**Background**

Cleaning contractors look after warehouses, stations and shopping centres at night, and cannot find enough drivers. We supply them with machines and need an autonomous floor scrubber that washes and dries on its own. A standing driver must be able to take it over for corners and transfers.

**Goals**

- Scrub an 810 mm path and dry it in the same pass, taking up loose coarse dirt too.
- Work at 1 m/s alone and reach 1.6 m/s with a driver.
- Run 3 hours on a charge.
- Carry at least 100 L of clean water, and take back all that one filling leaves.
- Set the scrubbing load on the floor by software, from 35 to 45 kg.
- Let the cleaner remove brushes, squeegee and collected dirt without tools.
- Let staff push a dead machine away.

**Constraints**

- At most 1,850 mm long, 1,300 mm wide and 1,600 mm high; at most 450 kg empty, with battery.
- Turn round in a 2.1 m aisle.
- Carry a driver of 1,000 N. Climb and hold on an 8% ramp with driver and full water.
- Hit a post at 1 m/s, full of water and without a driver, and bend nothing.
- Use the existing 48 V dock. It has two charging contacts, 58 x 24 mm, one above the other at 50 mm pitch, centred 1,031 mm above the floor. Its water spigot meets a forward-facing coupling 250 mm above the floor and 222 mm right of the machine's middle.
- Wet floors, detergent, 5 to 40 °C indoors.
- IEC 60335-2-72 and IEC 63327.
- About 300 machines a year. This is a middle-priced product: cost matters, but downtime at a customer's site costs more.

The designer's answer:

**What the aisle and the ramp decide**

I start with the weight. The machine may weigh about 400 kg empty, and 125 L of water and a driver bring it to 625 kg. On an 8% ramp that pulls back with 625 x 9.81 x 0.08 = 490 N, and rolling at 2% adds 123 N.

One steered and driven front wheel can supply this. Two driven rear wheels would need about 44 N m each, with two motors, reducers, brakes and drivers. A single 230 mm front wheel needs 613 N x 0.115 m = 70 N m. The wheel drive gives 52 N m continuously and 130 N m at peak, so a ramp is short-time work. At 900°/s it runs 1.8 m/s. Its 8 N m brake, behind 20:1, holds 160 N m where the ramp asks 56.

If that wheel steers to ±92°, the machine turns about the middle of its rear axle. The bumper then sweeps a radius of 1.24 m and the squeegee 0.63 m on the other side, which makes 1.87 m of aisle.

Turning the wheel on the spot takes about 0.6 x 3,070 N x 80 mm / 4 = 37 N m, with half the laden weight on it. The servo gives 55 N m through its 20:1 head and a 20:100 gear pair. At the 150 N m peak the pinion's teeth carry 1,500 N, or 1,500 / (22 x 2 x 0.32) = 107 MPa, against C45's yield of about 340; a usual turn puts in 26 MPa. The C45 kingpin runs in two 30208 taper bearings. The wheel's peak pull of 1,130 N, 275 mm below the lower cone, puts 52 MPa into its 40 mm section with the 18 mm bore. The four traction leads go down that bore, so steering only twists them. The hand wheel stands 695 mm behind the steering axis with battery and tank between, so it steers by wire.

The rear wheels run on 25 mm stub axles of S355. With three quarters of the weight on the pair, each takes 2,300 N at 33 mm from the shoulder: 49 MPa.

**Where 125 L can go**

Water is the largest load. The recovery tank has a plan of about 476 x 575 mm in the middle. Putting the clean water above it would add 0.125 / 0.274 = 0.46 m and lift the lid past 1.6 m. So the clean water goes into two wings beside the tank and the driver, joined by equal hoses so that they empty alike. The battery lies under the front of the recovery tank and slides out through a door on the left.

The driver stands on a 4.76 mm steel platform across the rails. 1,000 N in the middle of its 484 mm span gives 98 MPa without counting the folded rear lip.

**Scrubbing without pressing**

Two 430 mm discs, staggered to overlap by 50 mm, would cover the path but take about 630 mm of length, against 480 mm for rollers and a hopper. They also push coarse dirt along. Two opposed 160 mm rollers can throw it back into a hopper, so I take them. At 50 kg in all, each roller needs about 25 x 9.81 x 0.35 x 0.08 = 6.9 N m. A 600 W motor through a 20:48 belt gives 7.3 N m at 750 rpm, so 50 kg is the ceiling.

An actuator fixed straight to the deck would press it down at every bump. Instead the rod holds a yoke that slides on two posts, with springs under the posts' heads. The brushes land after 46 mm of the 75 mm stroke. At that point the springs carry 2 x 3.2 x 46 = 294 N of a deck of about 60 kg; at full stroke they carry 109 N. The rod's position therefore sets 30 to 49 kg on brushes and side blades together. At full stroke the yoke keeps 12 mm of float, so the actuator presses on the deck only over a higher bump.

Each side blade hangs on a gate with one knob. Behind it, two more knobs free a roller, one to each side, and the hopper pulls out to the left.

The squeegee's front blade spans 1,090 mm, against 909 mm between the side blades. It hangs on parallel links and swings 7° each way. Its four knobs sit in slots open to the rear, so a snag pulls it off instead of bending it. A gas spring between actuator and linkage gives way under a foot, and passes at most 810 N to an actuator rated 1,100 N.

**Plastic that moves on steel that doesn't**

At 300 a year I avoid hard tooling. Frame plates, links and brackets are laser-cut S235, folded or welded and powder coated; the wet deck sheet is 304. Tanks, lid, band and console are rotomoulded HDPE. The large ABS panels are vacuum formed, and the small covers are injection moulded in aluminium tools.

Rotomoulding scatters by 1%, and 25 K adds 0.35%. A wing screw 440 mm from its datum can stray 5.9 mm, so each tank and the band have one datum point, and the screws that tie them to the steel stand in slots that point to it. Closed welded bosses hold the inserts, so no screw opens a way to the water. The recovery tank slides in with 8 mm for shims.

Motors, drives, actuators, battery, wheels, brushes and sensors are bought. Most of the electrics stand on one upright tray under a drip roof. Looms pass through grommets in the floor and run aft beneath it. Water hoses are 12 mm outside; the dirty-water hose is 44 mm.

Assembly starts with the welded frame, then the squeegee linkage, fork and steering. Wings, band, rear wheels, tray and mast follow, then battery and recovery tank, back panel, nose and door. Deck, bumper and squeegee go on last from below, so they also come off for service without opening the body.

**Against the brief**

- **Size:** met. It is 1,139 mm wide, about 1,695 mm long with the squeegee swung, and 1,454 mm high with the wheel's knob at the top.
- **Aisle:** met, 1.87 m.
- **Mass:** 400 kg is an estimate; to be weighed.
- **Path and speed:** met, 810 mm and 1.8 m/s. Drying and coarse pick-up are to be tested.
- **Ramp:** missed. Torque and brake suffice. Only the front wheel drives and brakes, so wet grip and motor heat are to be tested. With a quarter of the weight on it, holding takes a grip of 490 / 1,530 = 0.32, too much to trust when wet, so both rear wheels need spring brakes with a hand release. Each has to hold 490 x 0.145 / 2 = 36 N m; its seat beside the wheel, its release and its supply have to be worked out. Climbing takes 613 / 1,530 = 0.40, which brakes don't help, so the front wheel needs more load, or the rear wheels a drive. Its true load has to be weighed first, before the wet test. Ground clearance is enough: the ramp's ends take 23 of 51 mm under the bumper's steel, 18 of 46 under the raised brushes and 34 of 70 under the raised squeegee.
- **Driver's load:** met, 98 MPa against S235's 235.
- **Three hours:** to be tested. The battery holds 5.76 kWh, which allows 1.92 kW on average; traction, brushes and turbine at full rating take 2.55 kW. At 45 kg and 1 m/s, brushes, turbine and rolling need 970 + 500 + 103 W before losses, squeegee drag and the 24 V units. These have to be added up; past 1.92 kW the battery must grow.
- **Clean water:** the wings have room for about 125 L by estimate, and their full switches, 830 mm above the floor, end a filling at about 103 L; to be measured.
- **Dirty water:** a filling fits by estimate; to be measured. The recovery tank's full switch acts at about 97 L. With the wings' full switches at 975 mm a filling would be about 120 L, and 110 L of it would come back. At 830 mm they end it at 103 L. About 10 L of it stay below the low switch, so 103 - 10 = 93 L reach the recovery tank. If someone fills the wings by hand past the switches, the tank is full before they are empty, so each wing needs an overflow at 830 mm. A person also has to drain it by hose, since the dock only fills.
- **Scrubbing load:** missed on worn brushes, and to be tested on new ones. The deck's 60 kg is an estimate, and the side blades take a share of the 49 kg. After 10 mm of brush wear the top value falls to about 42 kg, which misses 45. Once both are weighed, ballast must bring the deck to 64 kg plus the blades' share, for 34 to 46 kg on worn brushes, and the software must stop at 50 kg on new ones.
- **Tool-free removal:** met for brushes, squeegee and hopper, and for the strainer in the recovery tank, which a star knob holds on its pipe. Changing the squeegee's rubber still needs a hex key.
- **Knock:** enough by the sums for a post in the middle; the slip is to be tested. Four M8 screws slip in 36 mm slots at about 4 x 12 kN x 0.2 = 9.6 kN and can absorb 346 J; 525 kg at 1 m/s brings 263 J. Slots of 15 mm would absorb only 144 J, and the 36 mm keep a reserve because the friction is a guess. The bumper has no switch, so the scanner must prevent such a hit. The bumper stands far enough forward that a post would meet the front sonar only after 42.5 mm of slip, and its gap to the lowered deck is 55 mm. Its plate is 90 mm deep across the front, so between its screws the bumper sees 9,600 x 784 / (4 x 12,040) = 156 MPa of S235's 235; with 49 mm it would see 409 MPa. The nuts rub too and can double the force, so the slip test has to set the screws' torque for 9.6 kN. A post before one bracket slips only two screws, for 173 J; what the machine brings there as it turns away is still to be worked out.
- **Dead machine:** a quarter turn of a lever opens the front brake, and the rear brakes have to be released too; the push is to be tested.
- **Dock:** met in position and voltage. Whether it has room below for the bumper, which stands about 124 mm ahead of the contact plates, is to be checked.
- **Wet and temperature:** to be tested. The slots allow for the heat and the boxed units on the tray are sealed, but the control board is open and relies on the drip roof, so it needs a coating or a box.
- **Standards:** to be tested.
- **Cost:** not costed; the parts list has to be priced. Downtime isn't shown either: wear lives and repair times have to be worked out.

Two weak spots remain on the control board. Its three load switches are listed in a leaded case, while their pads take the surface-mounted one, so the parts list has to be put right. Its actuator bridges have no heat path under their pads, so a jammed actuator would trip their thermal cut-out. A normal stroke lasts under 5 s, but the board still needs copper and vias there.

The model below has no rear brakes, extra front-wheel load or rear drive, deck ballast or wing overflows yet; all hold up its release.

design.py (build123d, millimetres) builds the pieces and their assembly, and ends with product, the parts list, where each made piece names the folder of its shop programs. Its other words: bodies: what moves as one, the first standing still; joins: how the copies of a body hold; joints: a tree, each at 0 in the pose drawn; stops: copies that meet at the end of a range; loops: pins that close a linkage; couples: gears, screws, belts and cables; rolls: how it runs on the floor; springs: their two ends; cables: drawn only; order: each copy with the way it comes from, and how far; show: about six seconds of the product at work; along: threaded on before the wire is fixed; carries: the load of its use; yearly: how many are made in a year; spec: the ratings, loads, sizes and flows of such a product; drives: what moves each axis. Part 1 of 6:

FILE: design.py
"""Autonomous stand-on floor scrubber with an 810 mm roller deck. The nose points to -y, the robot's left is +x."""
import functools
import math

from build123d import *


X, Y, Z = Vector(1, 0, 0), Vector(0, 1, 0), Vector(0, 0, 1)
SIDES = (1, -1)
UP = (Align.CENTER, Align.CENTER, Align.MIN)
DOWN = (Align.CENTER, Align.CENTER, Align.MAX)
HOME = Location()
THIN, SHEET, PLATE, RAIL_T, HEAVY = 1.9, 3.04, 4.76, 7.94, 9.53  # stock gauges
BEND_R = {THIN: 2, SHEET: 4, PLATE: 5, RAIL_T: 12, HEAVY: 15}
PITCH = {3: 0.5, 4: 0.7, 5: 0.8, 6: 1, 8: 1.25, 10: 1.5, 22: 1.5}  # ISO metric threads
CLEAR = {3: 3.2, 4: 4.5, 5: 5.5, 6: 6.6, 8: 9, 10: 11, 2.9: 3.2}
INSERTS = {5: (7, 8), 6: (10, 14)}  # brass inserts: outside diameter, length
WELD_BOSS = (20, 20)  # a blind HDPE boss round an insert M6: diameter, length
STRAY, SLOT_W = 0.0135, 8  # rotomoulded HDPE scatters by 1% and grows by 0.35% in 25 K, so the steel that holds it is slotted
TIGHT, SNUG, SLIDE = 0.02, 0.01, 0.02  # interference of bearing seats and of k5 journals; clearance of g6 journals and pilots
CLINCH_HOLE = 8.7  # for a self-clinching nut M6
PIN_D, PIN_BORE, PIN_THREAD, PIN_NECK, NUT_HOLE, PLAY = 10, 10.1, 13, 2.8, 8.1, 0.2  # every pivot is an ISO 7379 shoulder screw, 10 with M8

# ---- Front body: flat facets with blended creases. A facet is (a point on it, its outward normal).
PANEL, SEAM = 4, 3
FRONT_Y, SIDE_X, CREASE_Z = -10, 408, 632
CORNER_X, CORNER_Y = 264, 138
BAND_Z0, BAND_Z1, DECK_Z, TOWER_Z = 284, 468, 1150, 1288
FRONT = ((0, FRONT_Y, CREASE_Z), (0, -1, 0))
DIAGONAL = ((CORNER_X, FRONT_Y, CREASE_Z), (CORNER_Y - FRONT_Y, CORNER_X - SIDE_X, 0))
SIDE = ((SIDE_X, 0, CREASE_Z), (1, 0, 0))
FLANK = (SIDE[0], (1, 0, 0.105))
BROW = (FRONT[0], (0, -1, 0.42))
SHOULDER = (DIAGONAL[0], (*DIAGONAL[1][:2], 128))
BEVEL = ((SIDE_X, 152, CREASE_Z), (1, -0.42, 0.435))
NOSE = ((0, 14, 690), (0, -1, 0.22))
TOWER = ((162, 184, 1044), (1, -0.35, 0.44))
NAPE = ((0, 286, TOWER_Z), (0, 1, 0.7))
CORNER_R, SIDE_R, BROW_R, BEVEL_R, TOWER_R, CROWN_R, NAPE_R = 70, 40, 55, 30, 34, 12, 50
RIB = [((160, 176, 1040), (0.55, -1, 0.42)), ((207, 228, 1045), (1, -0.06, 0.37)), ((207, 228, 1045), (0.5, -0.55, 1)),
       ((299, 150, 782), (1, -0.42, 0.05)), ((150, 330, 900), (-1, 0.3, -0.45)), ((0, 400, 1000), (0, 1, -0.4))]
RIB_R, CREASE_R, VALLEY_R = 14, 16, 30
SCOOP, SCOOP_DEPTH, SCOOP_SLOPE = [(260, 636), (356, 572), (635, 920), (547, 991)], 9, 22
GROOVE_EDGE, GROOVE_SLOPE, GROOVE_R = [(493, 468), (672, 812), (900, 812)], 15, 600
PAD_EDGE, PAD_SLOPE, PAD_R, PAD_X = [(574, 468), (674, 708), (900, 708)], 27, 130, 422
NOSE_EDGE = [(366, BAND_Z1 + SEAM), (362, 576, 30), (341, 634, 30), (265, 711, 60), (120, 1091, 100), (67, 1243, 8)]  # front view
CHEEK_EDGE = [(104, 440), (99, 576, 30), (80, 634, 30), (73, 711, 60), (136, 1091, 100), (176, 1246, 8)]  # side view
NOTCH = [(-165, BAND_Z1, 5), (-151, 488, 13), (151, 488, 13), (165, BAND_Z1, 5)]
CAP_EDGE = [(100, 1136), (360, 1162)]
DOOR_EDGE = [(218, 440), (201, 663, 40), (511, 1045, 25), (860, 1052)]
DOOR_GRIP = [(228, 505), (190, 511, 6), (185, 571, 6), (228, 612)]
REAR_EDGE = [(770, BAND_Z1 + SEAM, 70), (812, 560, 90), (790, 712, 30), (786, 761, 20), (824, 818, 20), (776, DECK_Z + 20)]
LID_Y0, LID_Y1, LID_Z0, LID_Z1, LID_R, LID_WALL = 378, 738, 1112, 1168, 13, 6
LID_CROWN = ((190, 0, LID_Z1), (0.13, 0, 1))
FINGER_Z, FINGER_Y = 1092, 452

# ---- Band and wings
BAND_WIDTH, BAND_WALL, BAND_R = 46, 4, 12
BAND_END = [(420, BAND_Z0), (528, BAND_Z1)]
WING_X, WING_WALL, WING_R = 250, 10, 17  # the wings are the two clean-water tanks
WING_SECTION = [(438, 150), (423, 711, 60), (394, 763, 45), (402, 813, 90), (343, 1190)]
REAR_Y, REAR_D, REAR_W, REAR_X = 1148, 290, 76, 411
WHEEL_ARCH = [(1010, 235, 20), (1070, 318, 150), (1272, 318, 150), (1338, 192, 20)]
WING_BACK = [(1465, 192, 20), (1352, 712, 60), (1336, 765, 40), (1356, 814, 60), (1326, 1034, 40), (990, DECK_Z, 120)]
WING_ARCH = [(468, 360, 20), (835, 363, 25), (950, 235, 20)]
ARCH_BEVEL, ARCH_SLOPE = 28, 35  # round the wheel arch
PLINTH = (96, 64, 4)  # the pad under each side sonar is a plate of its own
WING_DRAIN = (340, 1424)

# ---- Welded frame
FLOOR_Z, BAY_Y, PLATFORM_Z, TAIL_Y = BAND_Z1 + PLATE, 1110, 300, 1436
RAIL_X = WING_X - RAIL_T
RAIL_SIDE = [(60, BAND_Z1), (60, PLATFORM_Z), (365, PLATFORM_Z), (420, 375, 30), (845, 375, 30), (975, 240, 30), (1080, 240, 20), (1105, 100, 30), (1190, 100, 30),
             (1215, 215, 20), (TAIL_Y - 16, 250, 15), (TAIL_Y - 16, PLATFORM_Z), (BAY_Y, PLATFORM_Z), (BAY_Y, BAND_Z1)]
FLOOR_PLAN = [(175, 42, 6), (175, 0, 6), (260, 0, 60), (400, 144, 30), (400, 722, 8), (WING_X - 1, 722, 4), (WING_X - 1, BAY_Y)]
WING_BOLTS = [(560, 415), (760, 415), (1000, 425), (1045, 360), (1385, 272)]
BAND_BOLTS = [(215, 13), (385, 180), (385, 450)]
AXLE_Z, AXLE_D, AXLE_WALL, AXLE_X = REAR_D / 2, 50, 5, 355
BEARINGS = {6205: (25, 52, 15, 33.6), 6004: (20, 42, 12, 27)}  # ISO 15: bore, outside, width, inner ring
HUB_IN, HUB_OUT, CAP_D = -33, 25, 246  # along the rear wheel from its middle
LUG_Z, LUG_R, CLEVIS = 453, 14, 40  # each actuator hangs between two lugs
OUTLET, SUCTION, EXHAUST = (988, 278), (140, 1010), (-15, 995)  # (y, z) on the wings; (x, y) in the floor
LOOM_X, LOOM_Y, LOOM_SLOT, REAR_LOOM_Y, RADAR_LEAD = 205, 185, (-28, 28, -58, 58, 12), 1060, (345, 187)
PASSAGES, PASSAGE_D = [SUCTION, (LOOM_X, REAR_LOOM_Y), (-LOOM_X, REAR_LOOM_Y)], 56

# ---- Steering and traction
STEER_Y, STEER_Z, STEER_RANGE = 245, PLATFORM_Z - HEAVY, 92
FRONT_D, FRONT_W = 230, 80
FORK_X, FORK_Z, FORK_BOLT = 88, 247, 26
FORK_BORE, FORK_SPIGOT, STUB_FLANGE, PLUG_D = 54, 5, 8, 24  # both fork plates are bored in line after welding
FORK_SIDE = [(40, 68, 24), (FORK_X, 200, 10), (FORK_X, FORK_Z)]
FORK_HOLES = [(30, 29, 208), (30, -29, 208), (5, 0, 190), (5, 22, 164), (5, -22, 164)]  # diameter, y, z
TAPER = (40, 80, 19.75, 18, 16)  # ISO 355 30208: bore, outside, width, cone, cup
TAPER_ROLLERS = (17, 9.4, 13.856, 11.992, -131.026, 144.387)  # its data sheet: count, diameter, race angle, roller angle, apex, apex to roller
LOWER_CONE_Z, GEAR_Z, GEAR_W, ENCODER_Z = 275, 345, 22, 384
MODULE, GEAR_TEETH, PINION_TEETH, BACKLASH = 2, 100, 20, 0.12
PINION_X, SERVO_Z = -MODULE * (GEAR_TEETH + PINION_TEETH) / 2, 378
GUARD = (-165.3, 108, 112, 74)  # the flat of its top from x to x, half its depth, and its legs
KEYS = {"Gear key": (10, 8, 20, 5), "Pulley key": (6, 6, 16, 3.5)}  # DIN 6885: width, height, length, depth in the shaft
GEAR_BORE, GEAR_KEY_Z, DRIVE_D, DRIVE_RATIO = 35, GEAR_Z + 10, 160, 20
OUTPUT_X, REDUCER_X, MOTOR_X0, MOTOR_X1, WEB_T, DRIVE_LEAD_X = -48, -40, 2, 46, 8, 65  # the drive in the wheel
CUP_D, CUP_BORE, OUTPUT_PILOT, STUB_BEARING_X, LEAD_SEAL_D = 110, 96, 30, -80, 22
LEVER_X, LEVER_D, LEVER_SEAT, LEVER_L, LEVER_TURN, LEVER_SEAL = 61, 8, 24, 55, 90, (14, 4)  # the brake's hand release
DRIVE_LEADS, DRIVE_LEAD_D = [(x, s * y) for x, y in ((2, 6), (-2.5, 2.6)) for s in SIDES], 5  # side by side in the kingpin

# ---- Bumper
APRON = [(-430, 303), (-430, 135, 110), (-284, -40, 75), (284, -40, 75), (430, 135, 110), (430, 303)]
APRON_Z0, APRON_Z1, TUBE_Z, TUBE_D, TUBE_OUT, SKIRT_BOLT_Z = 51, 115.3, 125, 25, 8, 90
LINK, LINK_X, LINK_Y, LINK_ZS, LINK_R = 190, 277, 238, (212, 145), 14
HANGER_X, HANGER_Y, HANGER_REAR, HANGER_HOLES, HANGER_SCREW = LINK_X + HEAVY, 182, 280, [(236, 250), (256, 122)], (256, 174)
HANGER_LINE = [(HANGER_X, 108), (HANGER_X, 242), (222, STEER_Z), (165, STEER_Z)]  # front view: side, neck and top flange
HANGER_EDGE, HANGER_BOLTS = [(165, 278), (236, 216, 6), (236, 108, 3)], [(202, 208), (202, 262)]
BRACKET_W, BRACKET_TOP, BRACKET_PITCH, BUMPER_BOLT_X = 84, 164, 52, 392
BUMPER_SLIP = 36  # a hard knock slides the bumper back in its slots before a hanger yields

# ---- Scrub deck; y counts from its middle
DECK_Y, DECK_X, HOOD_Y, HOOD_Z = 650, 408, 195, 217
DECK_OUT = DECK_X + PLATE
ROLLER_D, ROLLER_L, ROLLER_Y, ROLLER_Z = 160, 810, 100, 126
BRUSH_MOTOR_Z, BRUSH_MOTOR_D, BRUSH_MOTOR_L = 274, 100, 210
MOTOR_BOLT_R, MOTOR_BOLT_ANGLES, BELT_SLACK, BELT_TAKE_UP = 40, (-24, 56, 136), 3, 1.5
BELT_PITCH, SMALL_TEETH, LARGE_TEETH, BELT_X, BELT_W = 5, 20, 48, 10, 15  # HTD 5M, 530 long
PULLEY_END, HOUSING_L, HOUSING_BOLT_R, SOCKET_D = 27, 30, 31, 50
HOUSING_D, HOUSING_PILOT, ROLLER_PLAY = 74, 48, 3.5  # a brush has this end play on its idler spindle
PULLEY_KEY_Z, DRIVE_PIN_Z = 16, -HOUSING_L - 18
COVER_H, COVER_EARS = 31.2, [(-96, 226), (-166, 104)]
KNOBS = [(ROLLER_Y - 62, ROLLER_Z + 80), (ROLLER_Y + 64, ROLLER_Z + 74)]
DOWELS, DOWEL_D = [(ROLLER_Y + s * 84, ROLLER_Z + s * 40) for s in SIDES], 6  # they locate the idler plate
END_SIDE = [(-282, 70, 6), (282, 70, 6), (308, 110, 20), (308, 185, 10), (208, 185, 20), (186, 270, 10), (142, 270, 10), (128, 240, 10), (54, 240, 10), (51, 325, 50), (-51, 325, 50),
            (-56, 246, 10), (-165, 240, 70), (-215, 150, 10), (-244, 150, 8), (-244, 226, 6), (-282, 226, 6)]
ACTUATOR_SHUT, RAM_SHUT, STROKE = 180, 160, 75  # pin to pin, pin to the end of a tapped rod, and travel
DECK_PIN_Z, DECK_DOWN = LUG_Z - ACTUATOR_SHUT, ROLLER_Z - ROLLER_D / 2  # the raised deck hangs at the actuator's inner end switch
YOKE_L, YOKE_H, YOKE_DROP, FLOAT_POST_Y, FLOAT_POST_D = 124, 25, 12, 45, 16  # the deck hangs from a yoke that slides on two posts
YOKE_TOP, DECK_FLOAT = DECK_PIN_Z - YOKE_DROP + YOKE_H, DECK_PIN_Z - YOKE_DROP - HOOD_Z - SHEET
FLOAT_SPRING = (2.5, 28, 8.5, 36)  # wire, outside, coils, length while the deck is raised
HOPPER, HOPPER_ROD_D, HOPPER_GAP = [(188, 89), (224, 68), (280, 68), (280, 150), (300, 150)], 10, 2  # a drawer: its 30 degree lip lies on one rod, its rear flange on the other
HOPPER_NOTCH = [(207, 60), (207, 75.5, 2), (183, 89.5, 2), (205, 104, 4), (205, 155, 3), (302, 155, 2), (302, 148, 2), (282, 148, 2), (282, 128, 3), (320, 128), (320, 60)]
SPRAY_Y, SPRAY_XS = -135, (-300, -150, 0, 150, 300)

# ---- Side blades
POST_Y, POST_W, POST_Z0, POST_Z1 = -263, 25, 92, 210
ARM_X, ARM_T = DECK_OUT + 32, 12.7
POST_X, GATE_OPEN, KNOB_TURNS = ARM_X - POST_W / 2, 97, 26  # post, arm and blade swing out as a gate, until the arm meets the deck
ARM_SIDE = [(-280, 179, 4), (-148, 179, 4), (-114, 238, 8), (176, 238, 4), (176, 272, 4), (-154, 268, 4), (-192, 205, 8), (-280, 207, 4)]
ARM_GROOVE, ARM_GROOVE_W, ARM_REAR = [(-244, 192), (-178, 192), (-141, 255), (-40, 255)], 11.113, (160, 255)
ARM_HOLES = [(-148 + 7 * k, 198 + 12 * k) for k in range(3)]
BLADE_PIVOT, CRANK_PIVOT, CRANK_PIN = (POST_Y, 118), (-14, 252), (150, 166)
SPRING_PINS, SPRING_X = [(-124, 236), (-42, 192)], 473
BLADE_X, BLADE_T, BLADE_LIFT = ARM_X + PLAY + HEAVY, 4, 2
BLADE_SIDE = [(-296, 46), (228, 46), (228, 139), (-250, 136), (-250, 104), (-266, 96)]
CARRIER_END, STRIP_SCREW_Z = 232, 114

# ---- Squeegee
SQUEEGEE_Y, SQUEEGEE_ZS, SQUEEGEE_X, ROCKER_ARM = 1200, (230, 162), 60, 110  # linkage
ROCKER_DIP, FLOAT, FLOAT_LEAN = 25, 20, 28  # the rocker's tail dips forward; the squeegee floats in its slot
ROCKER_TAIL = (Y * -ROCKER_ARM).rotate(Axis.X, ROCKER_DIP)
SQUEEGEE_STROKE = 45  # the actuator's outer end switch is set here; the castors land a little before the inner one
GAS_TUBE, GAS_ROD, GAS_BODY, GAS_STROKE = 22, 10, 93, 40  # the gas spring between actuator and rocker
GAS_FORK_W, GAS_FORK_THROAT, GAS_FORK_L = 20, 40, 60  # DIN 71752 G 10 x 40
GAS_L = GAS_BODY + GAS_STROKE + 3 + GAS_FORK_L
SQUEEGEE_LUG_Y = SQUEEGEE_Y + ROCKER_TAIL.Y - math.sqrt((RAM_SHUT + SQUEEGEE_STROKE + GAS_L) ** 2 - (LUG_Z - SQUEEGEE_ZS[0] - ROCKER_TAIL.Z) ** 2)
SWIVEL_Z, SWING_Y, SWING, GUIDE_R, GUIDE_ANGLE = 136, 1392, 7, 66, 27
BEAM_R, BEAM_Y, BEAM_W, BEAM_H, BEAM_ANGLE = 790, 760, 44, 19.05, 43.5  # radius, centre, section, half angle
TIP_ANGLE, TIP_FLAT, TIP_R, TIP_TURN, TIP_RUN = 37.5, 8, 100, 50, 16  # at each end the rear blade curves forward to the front one
BEAM_Z, SQUEEGEE_UP = SWIVEL_Z - PLAY - HEAVY, 70
BAND_ANGLES = {"Front": (-40, -22, 4, 22, 40), "Rear": (-36.5, -20, -4, 20, 36.5)}
END_ROLLER, CLAMP_ANGLES = (41.5, 784), (8, 32.5)  # angle and radius of the end rollers, and the angles of the knobs
CASTOR, CASTOR_ARM_W, CASTOR_SCREW_Y = (190, 1592), 44, 1527
CASTOR_D, CASTOR_DROP, HOSE_D = 40, 29, 38  # the castors land when the blades have bent over by 7

# ---- Steel behind the covers
STANDOFF, BOSS_D, BOSS_BORE, BOSS_FLOOR = 24, 26, 17, 4
MAST_Y, MAST_X, MAST_TOP_X, TRAY_Y, TRAY_X = 50, 170, 32, 272, 240
FRAME_SIDE = [(205, 400), (205, 660, 20), (520, 1045, 10), (554, 1045, 6), (554, 1150), (732, 1150), (732, 1045, 6), (775, 1045, 10), (775, 980, 20), (732, 900, 20), (732, 400),
              (672, 400), (672, 712, 10), (310, 712, 10), (310, 660, 20), (280, 645, 10), (280, 400)]
TRAY_FRONT = [(175, 400), (TRAY_X, 400), (TRAY_X, 790, 20), (205, 925, 20), (70, 1000, 20)]

# ---- Screws that show on the covers: (x, z) on the nose and cap, (y, z) on the door
NOSE_SCREWS, CORNER_SCREW, CAP_SCREW = [(52, 1115), (183, 785)], (338, 548), (104, 1175)
WELL_RUN, WELL_LEAN = 3.5, 20  # the wells of the nose's screws are oblong, and lean with its edge
CORNER_WELL = (-8.5, 5.5, -12, 12, 5)  # those at its corners are rounded rectangles; seen from the front, about the screw
DOOR_SCREWS, SILL_SCREW, PAD_SCREW = [(527, 1019), (757, 1026), (287, 715)], (242, 497), (714, 565)
CHEEK_STUDS, CORNER_STUD = [(570, 1078), (715, 1078)], (383, 515)

# ---- Fittings on the nose: half outlines (x, z), seen from the front
FITTING_WALL, FITTING_R, FITTING_LIP = 2.5, 4, 8
LAMP_BAY, LAMP_Y, LAMP_Z = [(51, 1137), (36, 1209)], 142, 1178
CONTACT_BOSS, CONTACT_Y, CONTACT_Z, CONTACT_PITCH, CONTACT_SCREW_X = [(67, 970), (67, 1088)], 68, 1031, 50, 36
HATCH, HATCH_POCKET, HATCH_DEPTH = [(131, 813), (78, 958)], [(60, 862), (60, 946)], 13
HATCH_PIN, HATCH_NECK, HATCH_ARM_W, HATCH_OPEN = (30, 11), (38, 43), 40, 90  # its hinge: below the hatch and behind the skin, radii of the neck
SONAR_BOSS, SONAR_Y, SONAR_Z, SONAR_SCREW_X = [(53, 629), (53, 694)], -15, 660, 30
CAMERA_BAY, CAMERA_Y, CAMERA_Z, CAMERA_SCREW_X = [(118, 503), (84, 608)], 22, 583, 62
STRIP_X0, STRIP_X1, STRIP_END, STRIP_Z0, STRIP_Z1 = 126, 160, 322, 530, 564
LIDAR_Y, LIDAR_D, LIDAR_H, LIDAR_CAP_D = 194, 102, 88, 152

# ---- Tank and battery
TANK_X, TANK_TOP, TANK_REAR, TANK_WALL, TANK_R = 238, 1100, 960, 10, 25
TANK_FRONT, STAY_TANK_Z, STAY_TRAY_Z = 385, 1042, 923
SHELF = [(TANK_FRONT, 732), (668, 712, 20)]  # over the battery; it falls toward the sump
BEAD, FRONT_BEAD, BACK_BEADS, TOP_BEAD = 40, 900, (745, 880), 750  # beads across the tank stiffen it against the turbine's suction
SIDE_RIBS, SIDE_RIB_R, SIDE_RIB_DEPTH = [(520, 800, 1015), (640, 790, 1015), (770, 545, 990)], 32, 24  # y, and from z to z
SHIM, TANK_TOP_BOLTS = 8, (580, 686)  # the tank slides in clear of the side frames; 2 to 14 shims of 1 fill the gap, with screws to suit
MOUTH, MOUTH_Z = (-148, 148, 440, 690), TANK_TOP - SHIM
TURBINE, INLET, LEVEL_SWITCH, CLEAN_OUT = (-110, 1025), (SUCTION[0], 1035), (30, 1012), (-115, 540)  # (x, z) on the tank's back
DRAIN = (50, FLOOR_Z + TANK_WALL + HOSE_D / 2 - 2)  # its bore is flush with the tank's floor
CLEAN_OUT_D, SUCTION_D, SUCTION_L, TURBINE_OUTLET = 110, 50, 290, (-45, -95, 32)
CLEAN_OUT_WALL, CLEAN_OUT_IN, CLEAN_OUT_L = 5, 19, 195  # its pipe runs from the sump out through the back panel
CAGE, CAGE_Z0, CAGE_SEAT_Z, CAGE_TOP, CAGE_SEAT_D, BALL_D = (-48, 645), 963, 1060, 1088, 36, 50  # the float stands mid-tank, where the water sloshes least
CAGE_SCREW, CAGE_BOSS = 11, 9  # the screw that pins it to the pipe: how far in from the pipe's end, and the height of its boss
BALL_RISE = CAGE_SEAT_Z - math.sqrt(BALL_D ** 2 - CAGE_SEAT_D ** 2) / 2 - CAGE_Z0 - BALL_D / 2
INLET_L, PIPE_OUT = 320, 27
FULL_SWITCH, LOW_SWITCH, SWITCH_HEAD = (1020, 830), (975, 335), 8  # (y, z): either wing's full switch ends a filling at about 103 L, and the low one ends the scrubbing
BATTERY, BATTERY_Y, BATTERY_FEET = (550, 333, 222), 489, [(x, y) for x in (-200, 200) for y in (400, 625)]
BATTERY_LUGS, BATTERY_LUG_T, BATTERY_PIN_X, BATTERY_SCREW_X = (415, 505), 9.5, -292, 325  # the far lugs slide under two heads; those at the door are screwed from above
BATTERY_SOCKET, BATTERY_PLUG, POLE_PITCH = (289, 400, 527), (26, 56, 50, 30), 28  # the socket's mouth; the plug's width, height, length and nose
MODULES = {  # what, grams, width, height, depth, and (x, z) on the tray
    "Traction driver": ("brushless drive 48 V 60 A peak, CAN, brake output, safe torque off, IP65", 1300, 180, 120, 55, [(-140, 632)]),
    "Motor driver": ("brushless drive 48 V 30 A peak, CAN, safe torque off, IP65", 330, 110, 70, 35, [(x, 740) for x in (-180, -60, 60, 180)]),
    "Contactor": ("sealed DC contactor 48 V 150 A, coil 24 V, with mirror contact and terminal cover", 420, 84, 50, 58, [(10, 665)]),
    "Precharge": ("precharge relay 48 V with 22 ohm 25 W resistor, coil 24 V, IP65", 90, 56, 60, 30, [(198, 815)]),
    "Dock contactor": ("sealed two-pole DC contactor 80 V 80 A, coil 24 V, with mirror contact and terminal cover", 480, 92, 50, 58, [(103, 926)]),
    "Fuse block": ("power distributor 80 V with minus bar, 100 A main fuse and nine branch fuses, IP65", 420, 126, 60, 32, [(17, 600)]),
    "Fuse strip": ("fuse box 24 V with minus bar and four blade fuses, IP65", 110, 96, 34, 32, [(-105, 935)]),
    "Converter": ("DC-DC converter 48 V to 24 V 15 A with remote input, IP65", 650, 140, 66, 36, [(155, 603)]),
    "Safety relay": ("configurable safety relay 24 V, PL d, ten two-channel inputs, four 8 A safety outputs, IP65", 420, 120, 56, 60, [(155, 671)]),
    "Computer": ("fanless navigation computer 24 V 60 W, CAN, Ethernet, USB, relay output, IP65", 1700, 200, 124, 55, [(-90, 852)]),
    "Router": ("4G and Wi-Fi router with inertial sensor, 24 V 6 W, IP65", 240, 110, 56, 28, [(0, 960)])}
BOARD, BOARD_AT, BOARD_HOLES, SPACER_H = (120, 90, 1.6), (105, 845), (110, 80), 10
PLUGS = {"supply": (-38, -33), "pump": (-20, -33), "valve": (0, -33), "deck lift": (20, -33), "squeegee lift": (40, -33),
         "bus": (-40, 33), "lamps": (-20, 33), "sonar": (0, 33), "deck position": (20, 33), "squeegee position": (40, 33), "stop": (-40, -10)}
EAR_T, ROOF_DEPTH = 4, 68

# ---- Driver's place
PANEL_LINE = [(LID_Y1 + 4, DECK_Z), (990, DECK_Z), (BAY_Y, 1108), (BAY_Y, 420)]
PANEL_SCREWS, PANEL_FOOT = [(s * 280, y) for s in SIDES for y in (830, 930)], (190, 440)
COLUMN_TILT, COLUMN_Y, COLUMN_Z, COLUMN_L, HAND_WHEEL_D, KNOB_ANGLE = 25, 897, 1251, 101, 320, 42
CONSOLE_WALL, CONSOLE_R, CONSOLE_LEAD_Y, JUNCTION = 8, 14, 872, (100, 870)
CONSOLE = [((165, 0, DECK_Z), (1, 0, 0.19)), ((-165, 0, DECK_Z), (-1, 0, 0.19)), ((0, 812, DECK_Z), (0, -1, 0.135)), ((0, 985, DECK_Z), (0, 1, 0.2)), ((0, 0, DECK_Z + SHEET), (0, 0, -1)),
           ((0, COLUMN_Y, COLUMN_Z), tuple(Z.rotate(Axis.X, -COLUMN_TILT)))]
HINGE_X, HINGE_Y, HINGE_Z, LID_OPEN = 150, 765, 1192, 70
BEACON, PEDAL, FILLER = (200, 885), (130, 1215), (298, 1268)
# The drain hose, 1.07 m with its cuff, is stowed in an S across the back panel, with its mouth above the tank; laid out, it reaches the floor behind the squeegee.
DRAIN_CLIPS, DRAIN_TURNS, DRAIN_STANDOFF = [(218, 706), (-205, 1085)], (622, 832, 922), 34  # (x, z); the heights of its corners
HOSE_OUT, CUFF_L, CUFF_SOCKET, CLIP_T = 44, 90, 28, 0.8
BEACON_RISE = 52
REAR_STOP_X, FRONT_STOP = -185, (-55, 1240)  # one stop button beside the screen, and one at (x, z) on the back of the cap

# ---- On the wings and under the floor
WING_FACE = ((WING_SECTION[3][0], 0, WING_SECTION[3][1]), (WING_SECTION[4][1] - WING_SECTION[3][1], 0, WING_SECTION[3][0] - WING_SECTION[4][0]))
WING_LOW = ((WING_SECTION[0][0], 0, WING_SECTION[0][1]), (WING_SECTION[1][1] - WING_SECTION[0][1], 0, WING_SECTION[0][0] - WING_SECTION[1][0]))
WING_LEAN = X.get_angle(Vector(WING_FACE[1]))
POD = [((397, 1075, 1022), (0.71, -0.44, -0.54)), ((406, 1020, 1097), (0.3, -0.81, 0.5)), ((406, 1020, 1097), (0.26, 0.56, 0.79)), ((435, 1157, 990), (0.3, 0.75, -0.59))]
POD_ALONG, POD_EARS = (23, 150, -109), [(1090, 1071), (1160, 1019)]
SIDE_SONAR, POD_CONDUIT, CONDUIT_D = (870, 883), (1088, 1036), 25
HANDLE_Y, HANDLE_X, HANDLE_SPAN, HANDLE_H = 1122, 321, 140, 68
TAIL_LAMP, SCANNER, DOCK, FILTER = (1408, 222), (-30, 72), (-222, 80), (318, 360)
SCANNER_W, SCANNER_GUARD = 58, (37, 62, 53)  # its guard: half the width inside and over the feet, and half its screws' pitch
PUMP, VALVE = (-100, 1005), (-100, 900)
RADAR_LINE, RADAR_Z, RADAR_SCREWS = [(HANGER_X, 225), (HANGER_X, 168), (HANGER_X + 28, 168), (HANGER_X + 74, 214)], 218, (44, 56)


# ---- Sketch and solid helpers
def flipped(facet):
    return tuple((-v[0], v[1], v[2]) for v in facet)


def plane_of(facet, inset=0):
    return Plane(facet[0], z_dir=facet[1]).offset(-inset)


def level(z, way=1):
    return (0, 0, z), (0, 0, way)


def faceted(facets, inset=0, blends=()):
    """The convex solid behind these facets. blends: (facet, facet, radius) for the creases that are rounded."""
    with BuildPart() as body:
        Box(4000, 4000, 4000)
        for facet in facets:
            split(bisect_by=plane_of(facet, inset), keep=Keep.BOTTOM)
        for *pair, radius in blends:
            planes = [plane_of(f, inset) for f in pair]
            fillet([e for e in body.edges() if all(abs(p.to_local_coords(e @ 0.5).Z) < 0.01 for p in planes)], radius - inset)
    return body.part


def paired(blends):
    return [*blends, *((flipped(a), flipped(b), r) for a, b, r in blends)]


def outline(corners, radius=0):
    """A closed sketch through corners (u, v) or (u, v, radius)."""
    points, edges, ends = [Vector(c[0], c[1]) for c in corners], [], []
    for k, (corner, p) in enumerate(zip(corners, points)):
        r = corner[2] if len(corner) > 2 else radius
        a, b = (points[k - 1] - p).normalized(), (points[(k + 1) % len(points)] - p).normalized()
        half = math.radians(a.get_angle(b)) / 2
        ends.append((p + a * (r / math.tan(half)), p + (a + b).normalized() * (r / math.sin(half) - r), p + b * (r / math.tan(half))) if r else (p, p, p))
    for k, (start, middle, end) in enumerate(ends):
        assert (start - ends[k - 1][2]).dot(points[k] - points[k - 1]) > -1e-6, f"radii overlap before {corners[k]}"
        if (ends[k - 1][2] - start).length > 1e-6:
            edges.append(Edge.make_line(ends[k - 1][2], start))
        if start != end:
            edges.append(Edge.make_three_point_arc(start, middle, end))
    face = Face(Wire(edges))
    return face if face.normal_at().Z > 0 else -face


def across(sketch, x0=-600, x1=600):
    """A side view (y, z) drawn out along x."""
    return Solid.extrude(Plane.YZ.offset(x0) * sketch, X * (x1 - x0))


def along(sketch, y0=-100, y1=400):
    """A front view (x, z) drawn out along y."""
    return Solid.extrude(Plane.XZ.offset(-y0) * sketch, Y * (y1 - y0))


def on_facet(facet, x=None, y=None, z=0):
    """The point of a facet at this height and this x or y."""
    (px, py, pz), (nx, ny, nz) = facet
    if x is None:
        return Vector(px - (ny * (y - py) + nz * (z - pz)) / nx, y, z)
    return Vector(x, py - (nx * (x - px) + nz * (z - pz)) / ny, z)


def ramps(facet, line, slope, way):
    """Facets that leave a side facet at a shallow slope along each stretch of a line (y, z): way 1 bounds a pad, -1 a hollow."""
    normal, points = Vector(facet[1]).normalized(), [on_facet(facet, y=y, z=z) for y, z in line]
    lean = math.radians(slope)
    return [(tuple(a), tuple(normal * (way * math.cos(lean)) + normal.cross(b - a).normalized() * math.sin(lean))) for a, b in zip(points, points[1:])]


def at(point, z_dir, x_dir=None):
    return Plane(tuple(point), x_dir=x_dir, z_dir=z_dir).location


def axial(side, x, y, z):
    """A place whose z points outward along x, on the left (1) or right (-1)."""
    return at((side * x, y, z), X * side, Y * side)


def sided(point, side):
    x, y, z = point
    return Vector(side * x, y, z)


def both_sides(line):
    """A symmetric outline from its left half."""
    return [*line, *((-x, z, *r) for x, z, *r in line[::-1])]


def oblong(u0, u1, v0, v1, radius=0):
    return outline([(u0, v0), (u1, v0), (u1, v1), (u0, v1)], radius)


def disc(d, u=0, v=0):
    return Pos(u, v) * Face(Wire.make_circle(d / 2))


def wrap(a, ra, b, rb):
    """The outline round two circles: a link, a slot or a belt."""
    a, b = Vector(*a), Vector(*b)
    way = (b - a).normalized()
    left, right = (way.rotate(Axis.Z, s * math.degrees(math.acos((ra - rb) / (b - a).length))) for s in SIDES)
    return Face(Wire([Edge.make_line(a + right * ra, b + right * rb), Edge.make_three_point_arc(b + right * rb, b + way * rb, b + left * rb),
                      Edge.make_line(b + left * rb, a + left * ra), Edge.make_three_point_arc(a + left * ra, a - way * ra, a + right * ra)]))


def sector(r0, r1, a0, a1):
    """Part of a ring about the origin; angles count from +y."""
    spot = lambda r, a: (Y * r).rotate(Axis.Z, a)
    return Face(Wire([Edge.make_line(spot(r0, a0), spot(r1, a0)), Edge.make_three_point_arc(*(spot(r1, a) for a in (a0, (a0 + a1) / 2, a1))),
                      Edge.make_line(spot(r1, a1), spot(r0, a1)), Edge.make_three_point_arc(*(spot(r0, a) for a in (a1, (a0 + a1) / 2, a0)))]))


def beside(line, by):
    """An open line of corners moved to its left, with radii that stay concentric."""
    points, out = [Vector(c[0], c[1]) for c in line], []
    ways = [(b - a).normalized() for a, b in zip(points, points[1:])]
    for corner, p, a, b in zip(line, points, ways[:1] + ways, ways + ways[-1:]):
        q = p + Z.cross(a + b) * (by / (1 + a.dot(b)))
        out.append((q.X, q.Y, *(r - math.copysign(1, a.cross(b).Z) * by for r in corner[2:])))
    return out


def folded(line, t):
    """The section of a bent sheet: line is one face, the metal lies on its left, and corners without a radius get the brake's."""
    turns = [(Vector(*b[:2]) - Vector(*a[:2])).cross(Vector(*c[:2]) - Vector(*b[:2])).Z for a, b, c in zip(line, line[1:], line[2:])]
    line = [line[0], *(c if len(c) > 2 else (*c, BEND_R[t] + t * (turn > 0)) for c, turn in zip(line[1:], turns)), line[-1]]
    return outline([*line, *beside(line, t)[::-1]])


def flange(a, b, way, turn, t, leg, angle=90):
    """A bend and its leg on the edge a to b of the face that becomes the inside: the sheet runs on along way and folds toward turn."""
    a, b, r = Vector(a), Vector(b), BEND_R[t]
    reach, end = r * math.tan(math.radians(angle / 2)), X.rotate(Axis.Z, angle)
    section = folded([(reach + end.X * (reach + leg), end.Y * (reach + leg)), (reach, 0), (0, 0)], t)
    return Solid.extrude(Plane(a, x_dir=way, z_dir=way.cross(turn)) * section, b - a)


def stepped(steps, bores=(), edge=0.5):
    """The half section of a turned piece. steps and bores: z, diameter, z, diameter, ... z; corners that stand out are chamfered."""
    stairs = lambda row: [Vector(d / 2, z) for z0, d, z1 in zip(row[::2], row[1::2], row[2::2]) for z in (z0, z1)]
    points, out = stairs(steps) + stairs(bores or (steps[0], 0, steps[-1]))[::-1], []
    for a, p, b in zip(points[-1:] + points, points, points[1:] + points[:1]):
        proud = edge and p.X > 0 and (p - a).cross(b - p).Z > 0
        out += [p + (q - p).normalized() * edge for q in (a, b)] if proud else [p]
    return Plane.XZ * outline([(p.X, p.Y) for p in out])


def turned(steps, bores=(), edge=0.5, name=None):
    with BuildPart() as piece:
        revolve(stepped(steps, bores, edge), Axis.Z)
        if name:
            add(screw_holes(name), mode=Mode.SUBTRACT)
    return piece.part


def handed(part, side, name):
    """The left piece as it is, or its mirror image, with the holes of its screws."""
    with BuildPart() as piece:
        add(part if side > 0 else part.mirror(Plane.YZ))
        if holes := screw_holes(name):
            add(holes, mode=Mode.SUBTRACT)
    return piece.part


def bore(d, start, way, depth):
    return Solid.make_cylinder(d / 2, depth, Plane(tuple(start), z_dir=way))


# ---- The parts list and the screw schedule, from which holes, copies and steps of assembly follow
PIECES, PLACES, BODY, FIXINGS, FITTED, JOINS, HOLES, SLOTS = {}, {}, {}, {}, {}, [], {}, {}


def copy_of(name, place, body="frame"):
    PLACES.setdefault(name, []).append(place)
    copy = f"{name}-{len(PLACES[name])}"
    BODY[copy] = body
    return copy


def listed(name, entry, places, body):
    PIECES[name] = entry
    for k, place in enumerate(places):
        copy_of(name, place, body if isinstance(body, str) else body[k])


def made(name, material, finish, places=(HOME,), body="frame", **more):
    listed(name, {"folder": name.lower().replace(" ", "_").replace("-", "_"), "material": material, "finish": finish, **more}, places, body)


def bought(name, what, material, finish, grams, places=(HOME,), body="frame", **more):
    listed(name, {"bought": what, "material": material, "finish": finish, "grams": grams, **more}, places, body)


def thread(male, d, pitch, z0, z1):
    return [{"male": male, "d": d, "pitch": pitch, "from": [0, 0, z0], "to": [0, 0, z1]}]


def place_of(copy):
    name, _, number = copy.rpartition("-")
    return PLACES[name][int(number) - 1]


def hole(copy, kind, d, point, way, depth):
    """Notes a plain, reamed or tapped hole, given in the robot's frame, with the piece that it goes into."""
    name, local = copy.rpartition("-")[0], Plane(place_of(copy).inverse() * at(point, way))
    HOLES.setdefault(name, {}).setdefault((d, *(round(v, 1) for v in local.origin)), (kind, d, local.origin, local.z_dir, depth))


def slot(copy, width, a, b, way, depth):
    """Notes a slot from a to b in the same way."""
    view = place_of(copy).inverse() * at(a - way * 0.5, way, b - a)
    SLOTS.setdefault(copy.rpartition("-")[0], []).append((view, width, (b - a).length, depth + 0.5))


def screw_holes(name):
    tools = [view * Solid.extrude(wrap((0, 0), width / 2, (length, 0), width / 2), Z * depth) for view, width, length, depth in SLOTS.get(name, ())]
    for kind, d, start, way, depth in HOLES.get(name, {}).values():
        tools.append(bore(d, start - way * 0.5, way, depth + 0.5))
        if kind == "tapped" and "folder" in PIECES[name]:
            core, deep = round(d - PITCH[d] + 0.01, 1), depth + 2 * PITCH[d]
            tools += [bore(core, start, way, deep), Solid.make_cone(core / 2, 0, 0.3 * core, Plane(start + way * deep, z_dir=way))]
    return tools


def fitted(name, host, place, way, join):
    """A small part that goes onto its host before the host is mounted."""
    copy = copy_of(name, place, BODY[host])
    FITTED.setdefault(host, []).append((copy, way))
    JOINS.append([copy, host, join])
    return copy


def fix(key, screw, through, into, grip, way, points, insert=False, sheet=0, datum=None):
    """Screws whose heads stand grip out from these points of the piece that holds their thread. A sheet too thin to tap gets a nut behind it.
    datum: the point of a moulding that stays put. Its screws stand in slots that point there."""
    d, length, way = *SCREWS[screw][1:], Vector(way).normalized()
    for point in map(Vector, points):
        FIXINGS.setdefault(key, []).append((copy_of(screw, at(point + way * grip, way), BODY[into]), way, length + 5))
        head, stray = point + way * grip, way.cross(point - Vector(datum or point)).cross(way) * STRAY
        for copy in through:
            if stray.length > 0.5:
                slot(copy, SLOT_W if screw.startswith("Flange") else CLEAR[d], head - stray, head + stray, -way, grip + 0.5)
            else:
                hole(copy, "plain", CLEAR[d], head, -way, grip + 0.5)
        if insert and into in BOSSED:
            fitted("Weld boss", into, at(point, way), way, "weld")
            hole(into, "plain", WELD_BOSS[0], point, -way, WELD_BOSS[1])
        elif insert:
            fitted(f"Insert M{d}", into, at(point, way), way, "press")
            hole(into, "plain", INSERTS[d][0], point, -way, INSERTS[d][1] + 1)
        elif sheet and d == 6:
            fitted("Clinch nut", into, at(point - way * sheet, -way), -way, "press")
            hole(into, "plain", CLINCH_HOLE, point, -way, sheet + 0.5)
        elif sheet:
            FIXINGS[key].append((copy_of("Pivot nut", at(point - way * sheet, -way), BODY[into]), -way, 12))
            hole(into, "plain", CLEAR[d], point, -way, sheet + 0.5)
        elif d in PITCH:
            hole(into, "tapped", d, point, -way, length - grip + 2 * PITCH[d])
        else:
            hole(into, "plain", 2.3, point, -way, length - grip + 1)


def pivot(key, shoulder, into, point, way, nut=False):
    """A shoulder screw, tapped into a thick plate or held by a nut behind a thin one."""
    FIXINGS.setdefault(key, []).append((copy_of(f"Shoulder screw {shoulder}", at(point, way), BODY[into]), way, shoulder + PIN_THREAD + 5))
    hole(into, *(("plain", NUT_HOLE) if nut else ("tapped", 8)), Vector(point), -way, PLATE + 0.5 if nut else PIN_THREAD + 2.5)
    if nut:
        FIXINGS[key].append((copy_of("Pivot nut", at(Vector(point) - way * PLATE, -way), BODY[into]), -way, 12))


def join(kind, host, *copies):
    JOINS.extend([copy, host, kind] for copy in copies)


def make_screw(name):
    standard, d, length = SCREWS[name]
    with BuildPart() as screw:
        Cylinder(d / 2, length, align=DOWN)
        if standard.startswith("flanged"):
            Cylinder(6.8, 1.2, align=UP)
        if "7380" in standard:
            head, high, key = {3: 5.7, 4: 7.6, 5: 9.5}.get(d, 1.75 * d), 0.55 * d, {3: 2, 4: 2.5, 5: 3, 6: 4, 8: 5, 10: 6}[d]
            revolve(Plane.XZ * outline([(0, 0), (head / 2, 0), (head / 2, 0.42 * high, 0.5 * high), (0.21 * head, high), (0, high)]), Axis.Z)
        elif standard.startswith("star"):
            Cylinder(6, 10, align=UP)
            extrude(Plane.XY.offset(10) * disc(32), 10)
            with PolarLocations(18, 6):
                Cylinder(5, 20, align=UP, mode=Mode.SUBTRACT)
            return screw.part
        else:
            head, high, key = {2.9: (5.5, 2.4, 1.5), 3: (5.5, 3, 2.5), 4: (7, 4, 3), 6: (10, 6, 5), 8: (13, 8, 6), 10: (16, 10, 8)}[d]
            Cylinder(head / 2, high, align=UP)
        with BuildSketch(Plane.XY.offset(high)):
            RegularPolygon(key / 2, 6, major_radius=False)
        extrude(amount=-0.55 * high, mode=Mode.SUBTRACT)
    return screw.part


def make_shoulder_screw(length):
    with BuildPart() as screw:
        extrude(Plane.XY.offset(length) * disc(16), 7)
        chamfer(screw.edges().group_by(Axis.Z)[-1], 0.64)
        with BuildSketch(Plane.XY.offset(length + 7)):
            RegularPolygon(2.5, 6, major_radius=False)
        extrude(amount=-4.2, mode=Mode.SUBTRACT)
        Cylinder(4.7, length, align=UP)
        Cylinder(PIN_D / 2, length - 2, align=UP)
        chamfer(screw.edges().group_by(Axis.Z)[0], 0.3)
        Cylinder(6.25 / 2, PIN_NECK, align=DOWN)
        extrude(Plane.XY.offset(-PIN_THREAD) * disc(8), PIN_THREAD - PIN_NECK)
        chamfer(screw.edges().group_by(Axis.Z)[0], 0.75)
    return screw.part


def hex_nut(d, flats, height):
    with BuildPart() as nut:
        with BuildSketch():
            RegularPolygon(flats / 2, 6, major_radius=False)
        extrude(amount=height)
        Hole(d / 2)
    return nut.part


def make_pivot_nut():
    return hex_nut(8, 13, 6.8)


def make_camera_nut():
    return hex_nut(3, 5.5, 2.4)


def make_stud_nut():
    return hex_nut(6, 10, 5.2)


def make_button_nut():
    return hex_nut(22, 27, 5)


def make_clinch_nut():
    return turned((-0.9, CLINCH_HOLE, 0, 11, 4), (-0.9, 6, 4), 0)


def make_insert(d):
    outside, length = INSERTS[d]
    return turned((-length, outside, 0), (-length, 0, 1 - length, d, 0), 0)


def make_weld_boss():
    outside, length = WELD_BOSS
    return turned((-length, outside, 0), (-length, 0, -INSERTS[6][1], 6, 0), 0)


def make_ring(bearing, outer):
    bore_d, outside, width, race = BEARINGS[bearing]
    return turned((0, outside if outer else race, width), (0, race + 0.4 if outer else bore_d, width), 0.3 * outer)


# ---- The skin
def plan(inset, z0, z1, rear=1000):
    """The upright part of the body, whose outline the band, floor and panels share."""
    return faceted([FRONT, DIAGONAL, flipped(DIAGONAL), SIDE, flipped(SIDE), level(z0 - inset, -1), level(z1 + inset), ((0, rear + inset, 0), (0, 1, 0))], inset,
                   paired([(FRONT, DIAGONAL, max(CORNER_R, inset + 20)), (DIAGONAL, SIDE, max(SIDE_R, inset + 20))]))


def tower(inset, z0, z1, back):
    return faceted([NOSE, TOWER, flipped(TOWER), back, level(z0 - inset, -1), level(z1)], inset, paired([(NOSE, TOWER, TOWER_R)]))


def creases(part, edges):
    """Those of the edges at which two faces meet at an angle."""
    faces = {}
    for face in part.faces():
        for edge in face.edges():
            faces.setdefault(edge, []).append(face)
    return [e for e in edges if len(faces[e]) == 2 and faces[e][0].normal_at(e @ 0.5).get_angle(faces[e][1].normal_at(e @ 0.5)) > 1]


def between(edges, z0, z1):
    return [e for e in edges if z0 < (e @ 0.5).Z < z1 and (e @ 0.5).Y < 875]


@functools.cache
def skin(inset=0):
    """The front body as one solid: nose, cheeks and door are cut from it."""
    facets = [BROW, SHOULDER, BEVEL, FLANK, *map(flipped, (SHOULDER, BEVEL, FLANK)), level(380, -1), level(1200 + inset), ((0, 950, 0), (0, 1, 0))]
    with BuildPart() as body:
        add(faceted(facets, inset, paired([(BROW, SHOULDER, BROW_R), (SHOULDER, BEVEL, BEVEL_R), (BEVEL, FLANK, BEVEL_R)])))
        add(tower(inset, 560, 1275 + inset, ((0, 200, 560), (0, 1, -0.4))))
        add(plan(inset, 430, 1400, 880), mode=Mode.INTERSECT)
        fillet(creases(body.part, between(body.edges(), 650, 1190)), VALLEY_R + inset)
        fillet(creases(body.part, between(body.edges(), 560, 720)), CREASE_R - inset)
    return body.part

@functools.cache
def side_skin(inset=0):
    """Its left side, with the raised rib, the long scoop, and the groove round the lower pad."""
    crown, ends = ((PAD_X, 0, 0), (1, 0, 0)), [level(430 - inset, -1), ((0, 880 + inset, 0), (0, 1, 0))]
    groove, pad, scoop = ramps(FLANK, GROOVE_EDGE, GROOVE_SLOPE, -1), ramps(crown, PAD_EDGE, PAD_SLOPE, 1), ramps(FLANK, [SCOOP[0], *SCOOP[::-1]], SCOOP_SLOPE, -1)
    floor = (tuple(plane_of(FLANK, SCOOP_DEPTH).origin), tuple(-Vector(FLANK[1])))
    with BuildPart() as raised:
        add(faceted([*pad, *ends, crown, ((330, 0, 0), (-1, 0, 0))], inset, [(*pad, PAD_R)]))
        fillet(between(raised.faces().sort_by(Axis.X)[-1].edges(), 440, 900), CREASE_R - inset)
    with BuildPart() as hollow:
        add(faceted([floor, ((460, 0, 0), (1, 0, 0)), *scoop], -inset))
        fillet([e for e in hollow.edges() if (e @ 0.5).X < 459], CREASE_R + inset)
    with BuildPart() as rib:
        add(faceted(RIB, inset))
        fillet([e for e in rib.edges() if sum(abs(plane_of(f, inset).to_local_coords(e @ 0.5).Z) < 0.01 for f in RIB[:4]) == 2], RIB_R - inset)
    with BuildPart() as body:
        add(skin(inset))
        add(rib.part)
        split(bisect_by=Plane.YZ.offset(70 - inset))
        add(hollow.part, mode=Mode.SUBTRACT)
        fillet(creases(body.part, [e for e in between(body.edges(), 540, 1020) if (e @ 0.5).X > 350]), CREASE_R - inset)
        add(faceted([*groove, ((340, 0, 0), (-1, 0, 0)), level(400, -1), ((0, 920, 0), (0, 1, 0)), ((470, 0, 0), (1, 0, 0))], -inset, [(*groove, GROOVE_R)]), mode=Mode.SUBTRACT)
        add(raised.part)
        fillet(creases(body.part, [e for e in between(body.edges(), 440, 900) if any(abs(plane_of(f, inset).to_local_coords(e @ 0.5).Z) < 0.05 for f in (SIDE, FLANK))]), CREASE_R - inset)
    return body.part


def shifted(line, dy=0, dz=0):
    return [(y + dy, z + dz, *r) for y, z, *r in line]


def nose_front():
    return outline([*((x, z + SEAM, 8) for x, z, _ in NOTCH), *both_sides(NOSE_EDGE)])


def cheek_side():
    low, (cap_front, cap_rear) = BAND_Z1 + SEAM, shifted(CAP_EDGE, dz=-SEAM)
    under_lid = [(LID_Y1 + SEAM, DECK_Z, 5), (LID_Y1 - 4, LID_Z0 - SEAM, 16), (FINGER_Y + 10, LID_Z0 - SEAM, 5), (FINGER_Y - 8, FINGER_Z, 6), (LID_Y0 - 12, FINGER_Z, 6), (LID_Y0 - 6, cap_rear[1])]
    whole = outline([(0, low), *REAR_EDGE[:-1], (REAR_EDGE[-1][0] + 3, DECK_Z, 5), *under_lid, cap_rear, cap_front, (0, cap_front[1])])
    return (whole - outline([(-50, 400), *CHEEK_EDGE, (-50, CHEEK_EDGE[-1][1])])).face()


def door_side(grow=0):
    return outline([*shifted(DOOR_EDGE, -grow, grow), (DOOR_EDGE[-1][0], 400)])


@functools.cache
def cap_form(inset=0):
    with BuildPart() as body:
        add(tower(CROWN_R, 1110, TOWER_Z, NAPE))
        fillet(body.edges().group_by(Axis.Z)[-1].sort_by(Axis.Y)[-1], NAPE_R - CROWN_R)
        offset(amount=CROWN_R - inset, kind=Kind.ARC)
    return body.part


@functools.cache
def lid_form(inset=0):
    corner, side = (tuple(on_facet(SHOULDER, x=284, z=LID_Z0)), (*SHOULDER[1][:2], 30)), (tuple(on_facet(FLANK, y=0, z=LID_Z0) + X * 3), FLANK[1])
    front, rear = ((0, LID_Y0, LID_Z0), (0, -1, 0.05)), ((0, LID_Y1 - 4, LID_Z0), (0, 1, 0.05))
    facets = [front, rear, corner, side, LID_CROWN, *map(flipped, (corner, side, LID_CROWN)), level(LID_Z0, -1), level(LID_Z1)]
    with BuildPart() as body:
        add(faceted(facets, LID_R, paired([(front, corner, 30), (corner, side, 60)])))
        offset(amount=LID_R - inset, kind=Kind.ARC)
    return body.part


@functools.cache
def band_form(inset=0):
    (y0, z0), (y1, z1) = BAND_END
    with BuildPart() as body:
        add(plan(BAND_R, 200, 600))
        add(plan(BAND_WIDTH - BAND_R, 100, 700, 1100), mode=Mode.SUBTRACT)
        add(along(inside(outline([(-500, z0), (-500, z1), *NOTCH, (500, z1), (500, z0)]), BAND_R), -100, 800), mode=Mode.INTERSECT)
        split(bisect_by=plane_of(((0, y0, z0), (0, z1 - z0, y0 - y1)), BAND_R), keep=Keep.BOTTOM)
        offset(amount=BAND_R - inset, kind=Kind.ARC)
    return body.part


def wing_side():
    front = [(y + SEAM - 1, z, r) for y, z, r in REAR_EDGE[-2:0:-1]]
    return outline([*WING_ARCH, *WHEEL_ARCH, *WING_BACK, (REAR_EDGE[-1][0] + 5, DECK_Z, 20), *front, (REAR_EDGE[0][0] + 1, BAND_Z1, 72), (BAND_END[1][0] + SEAM, BAND_Z1, 20)])


def inside(sketch, by):
    return Face(sketch.outer_wire().offset_2d(-by)) if by else sketch


def arch_flare(grow=70):
    """A funnel that opens along x from the line of the wheel arch."""
    a, b, c, d = (Vector(y, z) for y, z, _ in WHEEL_ARCH)
    line = [tuple(a * 2 - b)[:2], *WHEEL_ARCH[1:3], tuple(d * 2 - c)[:2]]
    return Solid.make_loft([(Plane.YZ.offset(by * math.tan(math.radians(ARCH_SLOPE))) * outline(beside(line, by))).outer_wire() for by in (0, grow)], True)


@functools.cache
def wing_form(inset=0):
    lean = math.radians(ARCH_SLOPE)
    with BuildPart() as body:
        add(across(inside(wing_side(), WING_R)))
        add(along(inside(outline([(WING_X, 150), *WING_SECTION, (WING_X, 1190)]), WING_R), 300, 1600), mode=Mode.INTERSECT)
        add(Pos(on_facet(WING_LOW, y=0, z=WHEEL_ARCH[1][1]).X - ARCH_BEVEL * math.tan(lean) - WING_R / math.cos(lean), 0, 0) * arch_flare(), mode=Mode.SUBTRACT)
        offset(amount=WING_R - inset, kind=Kind.ARC)
    return body.part


# ---- Frame
def make_rail():
    with BuildPart() as rail:
        extrude(Plane.YZ * outline(RAIL_SIDE), RAIL_T)
        extrude([Plane.YZ * disc(AXLE_D + 0.3, REAR_Y, AXLE_Z), *(Plane.YZ * disc(40, *spot) for spot in (OUTLET, LOW_SWITCH)), Plane.YZ * oblong(300, 400, 405, 445, 15)], RAIL_T, mode=Mode.SUBTRACT)
        add(screw_holes("Rail"), mode=Mode.SUBTRACT)
    return rail.part


def make_floor_plate():
    with BuildPart() as floor:
        extrude(outline(both_sides(FLOOR_PLAN)), PLATE)
        extrude([oblong(-171, 115, STEER_Y - 118, STEER_Y + 118, 12), *(disc(PASSAGE_D, *spot) for spot in (*PASSAGES, EXHAUST))], PLATE, mode=Mode.SUBTRACT)
        for s in SIDES:
            extrude([Pos(s * LOOM_X, LOOM_Y) * oblong(*LOOM_SLOT), disc(14, s * RADAR_LEAD[0], RADAR_LEAD[1])], PLATE, mode=Mode.SUBTRACT)
        add(screw_holes("Floor plate"), mode=Mode.SUBTRACT)
    return floor.part


def make_steering_plate():
    with BuildPart() as plate:
        extrude(outline(both_sides([(236, 42, 10), (264, 70, 10), (264, 375, 10)])), HEAVY)
        extrude([disc(100.3, 0, STEER_Y), disc(16, SCANNER[0], SCANNER[1])], HEAVY, mode=Mode.SUBTRACT)
        add(screw_holes("Steering plate"), mode=Mode.SUBTRACT)
    return plate.part


def make_cross_plate():
    with BuildPart() as plate:
        extrude(Plane.XZ * oblong(-RAIL_X, RAIL_X, PLATFORM_Z, BAND_Z1), PLATE)
        add(screw_holes("Cross plate"), mode=Mode.SUBTRACT)
    return plate.part


def make_platform():
    with BuildPart() as platform:
        extrude(Plane.YZ * folded([(BAY_Y, 0), (TAIL_Y, 0), (TAIL_Y, -28)], PLATE), WING_X - 1, both=True)
        add(screw_holes("Platform"), mode=Mode.SUBTRACT)
    return platform.part


def make_mat():
    with BuildPart() as mat:
        extrude(oblong(-235, 235, BAY_Y + 10, TAIL_Y - 10, 15), 4)
        extrude(oblong(PEDAL[0] - 62, PEDAL[0] + 62, PEDAL[1] - 70, PEDAL[1] + 70, 6), 4, mode=Mode.SUBTRACT)
    return mat.part


def make_axle_tube():
    return turned((-AXLE_X, AXLE_D, AXLE_X), (-AXLE_X, AXLE_D - 2 * AXLE_WALL, AXLE_X), 0)


def make_stub_axle():
    end = AXLE_X - REAR_X
    return turned((end - 50, AXLE_D - 2 * AXLE_WALL - 0.3, end, AXLE_D - 2, end + 8, 32, HUB_IN, 25 - TIGHT, HUB_OUT - 0.5), name="Stub axle")


def make_actuator_lug():
    with BuildPart() as lug:
        extrude(Plane.YZ * outline(both_sides([(LUG_R - 4, -LUG_R, 12), (26, BAND_Z1 - LUG_Z)])), HEAVY)
        add(screw_holes("Actuator lug"), mode=Mode.SUBTRACT)
    return lug.part
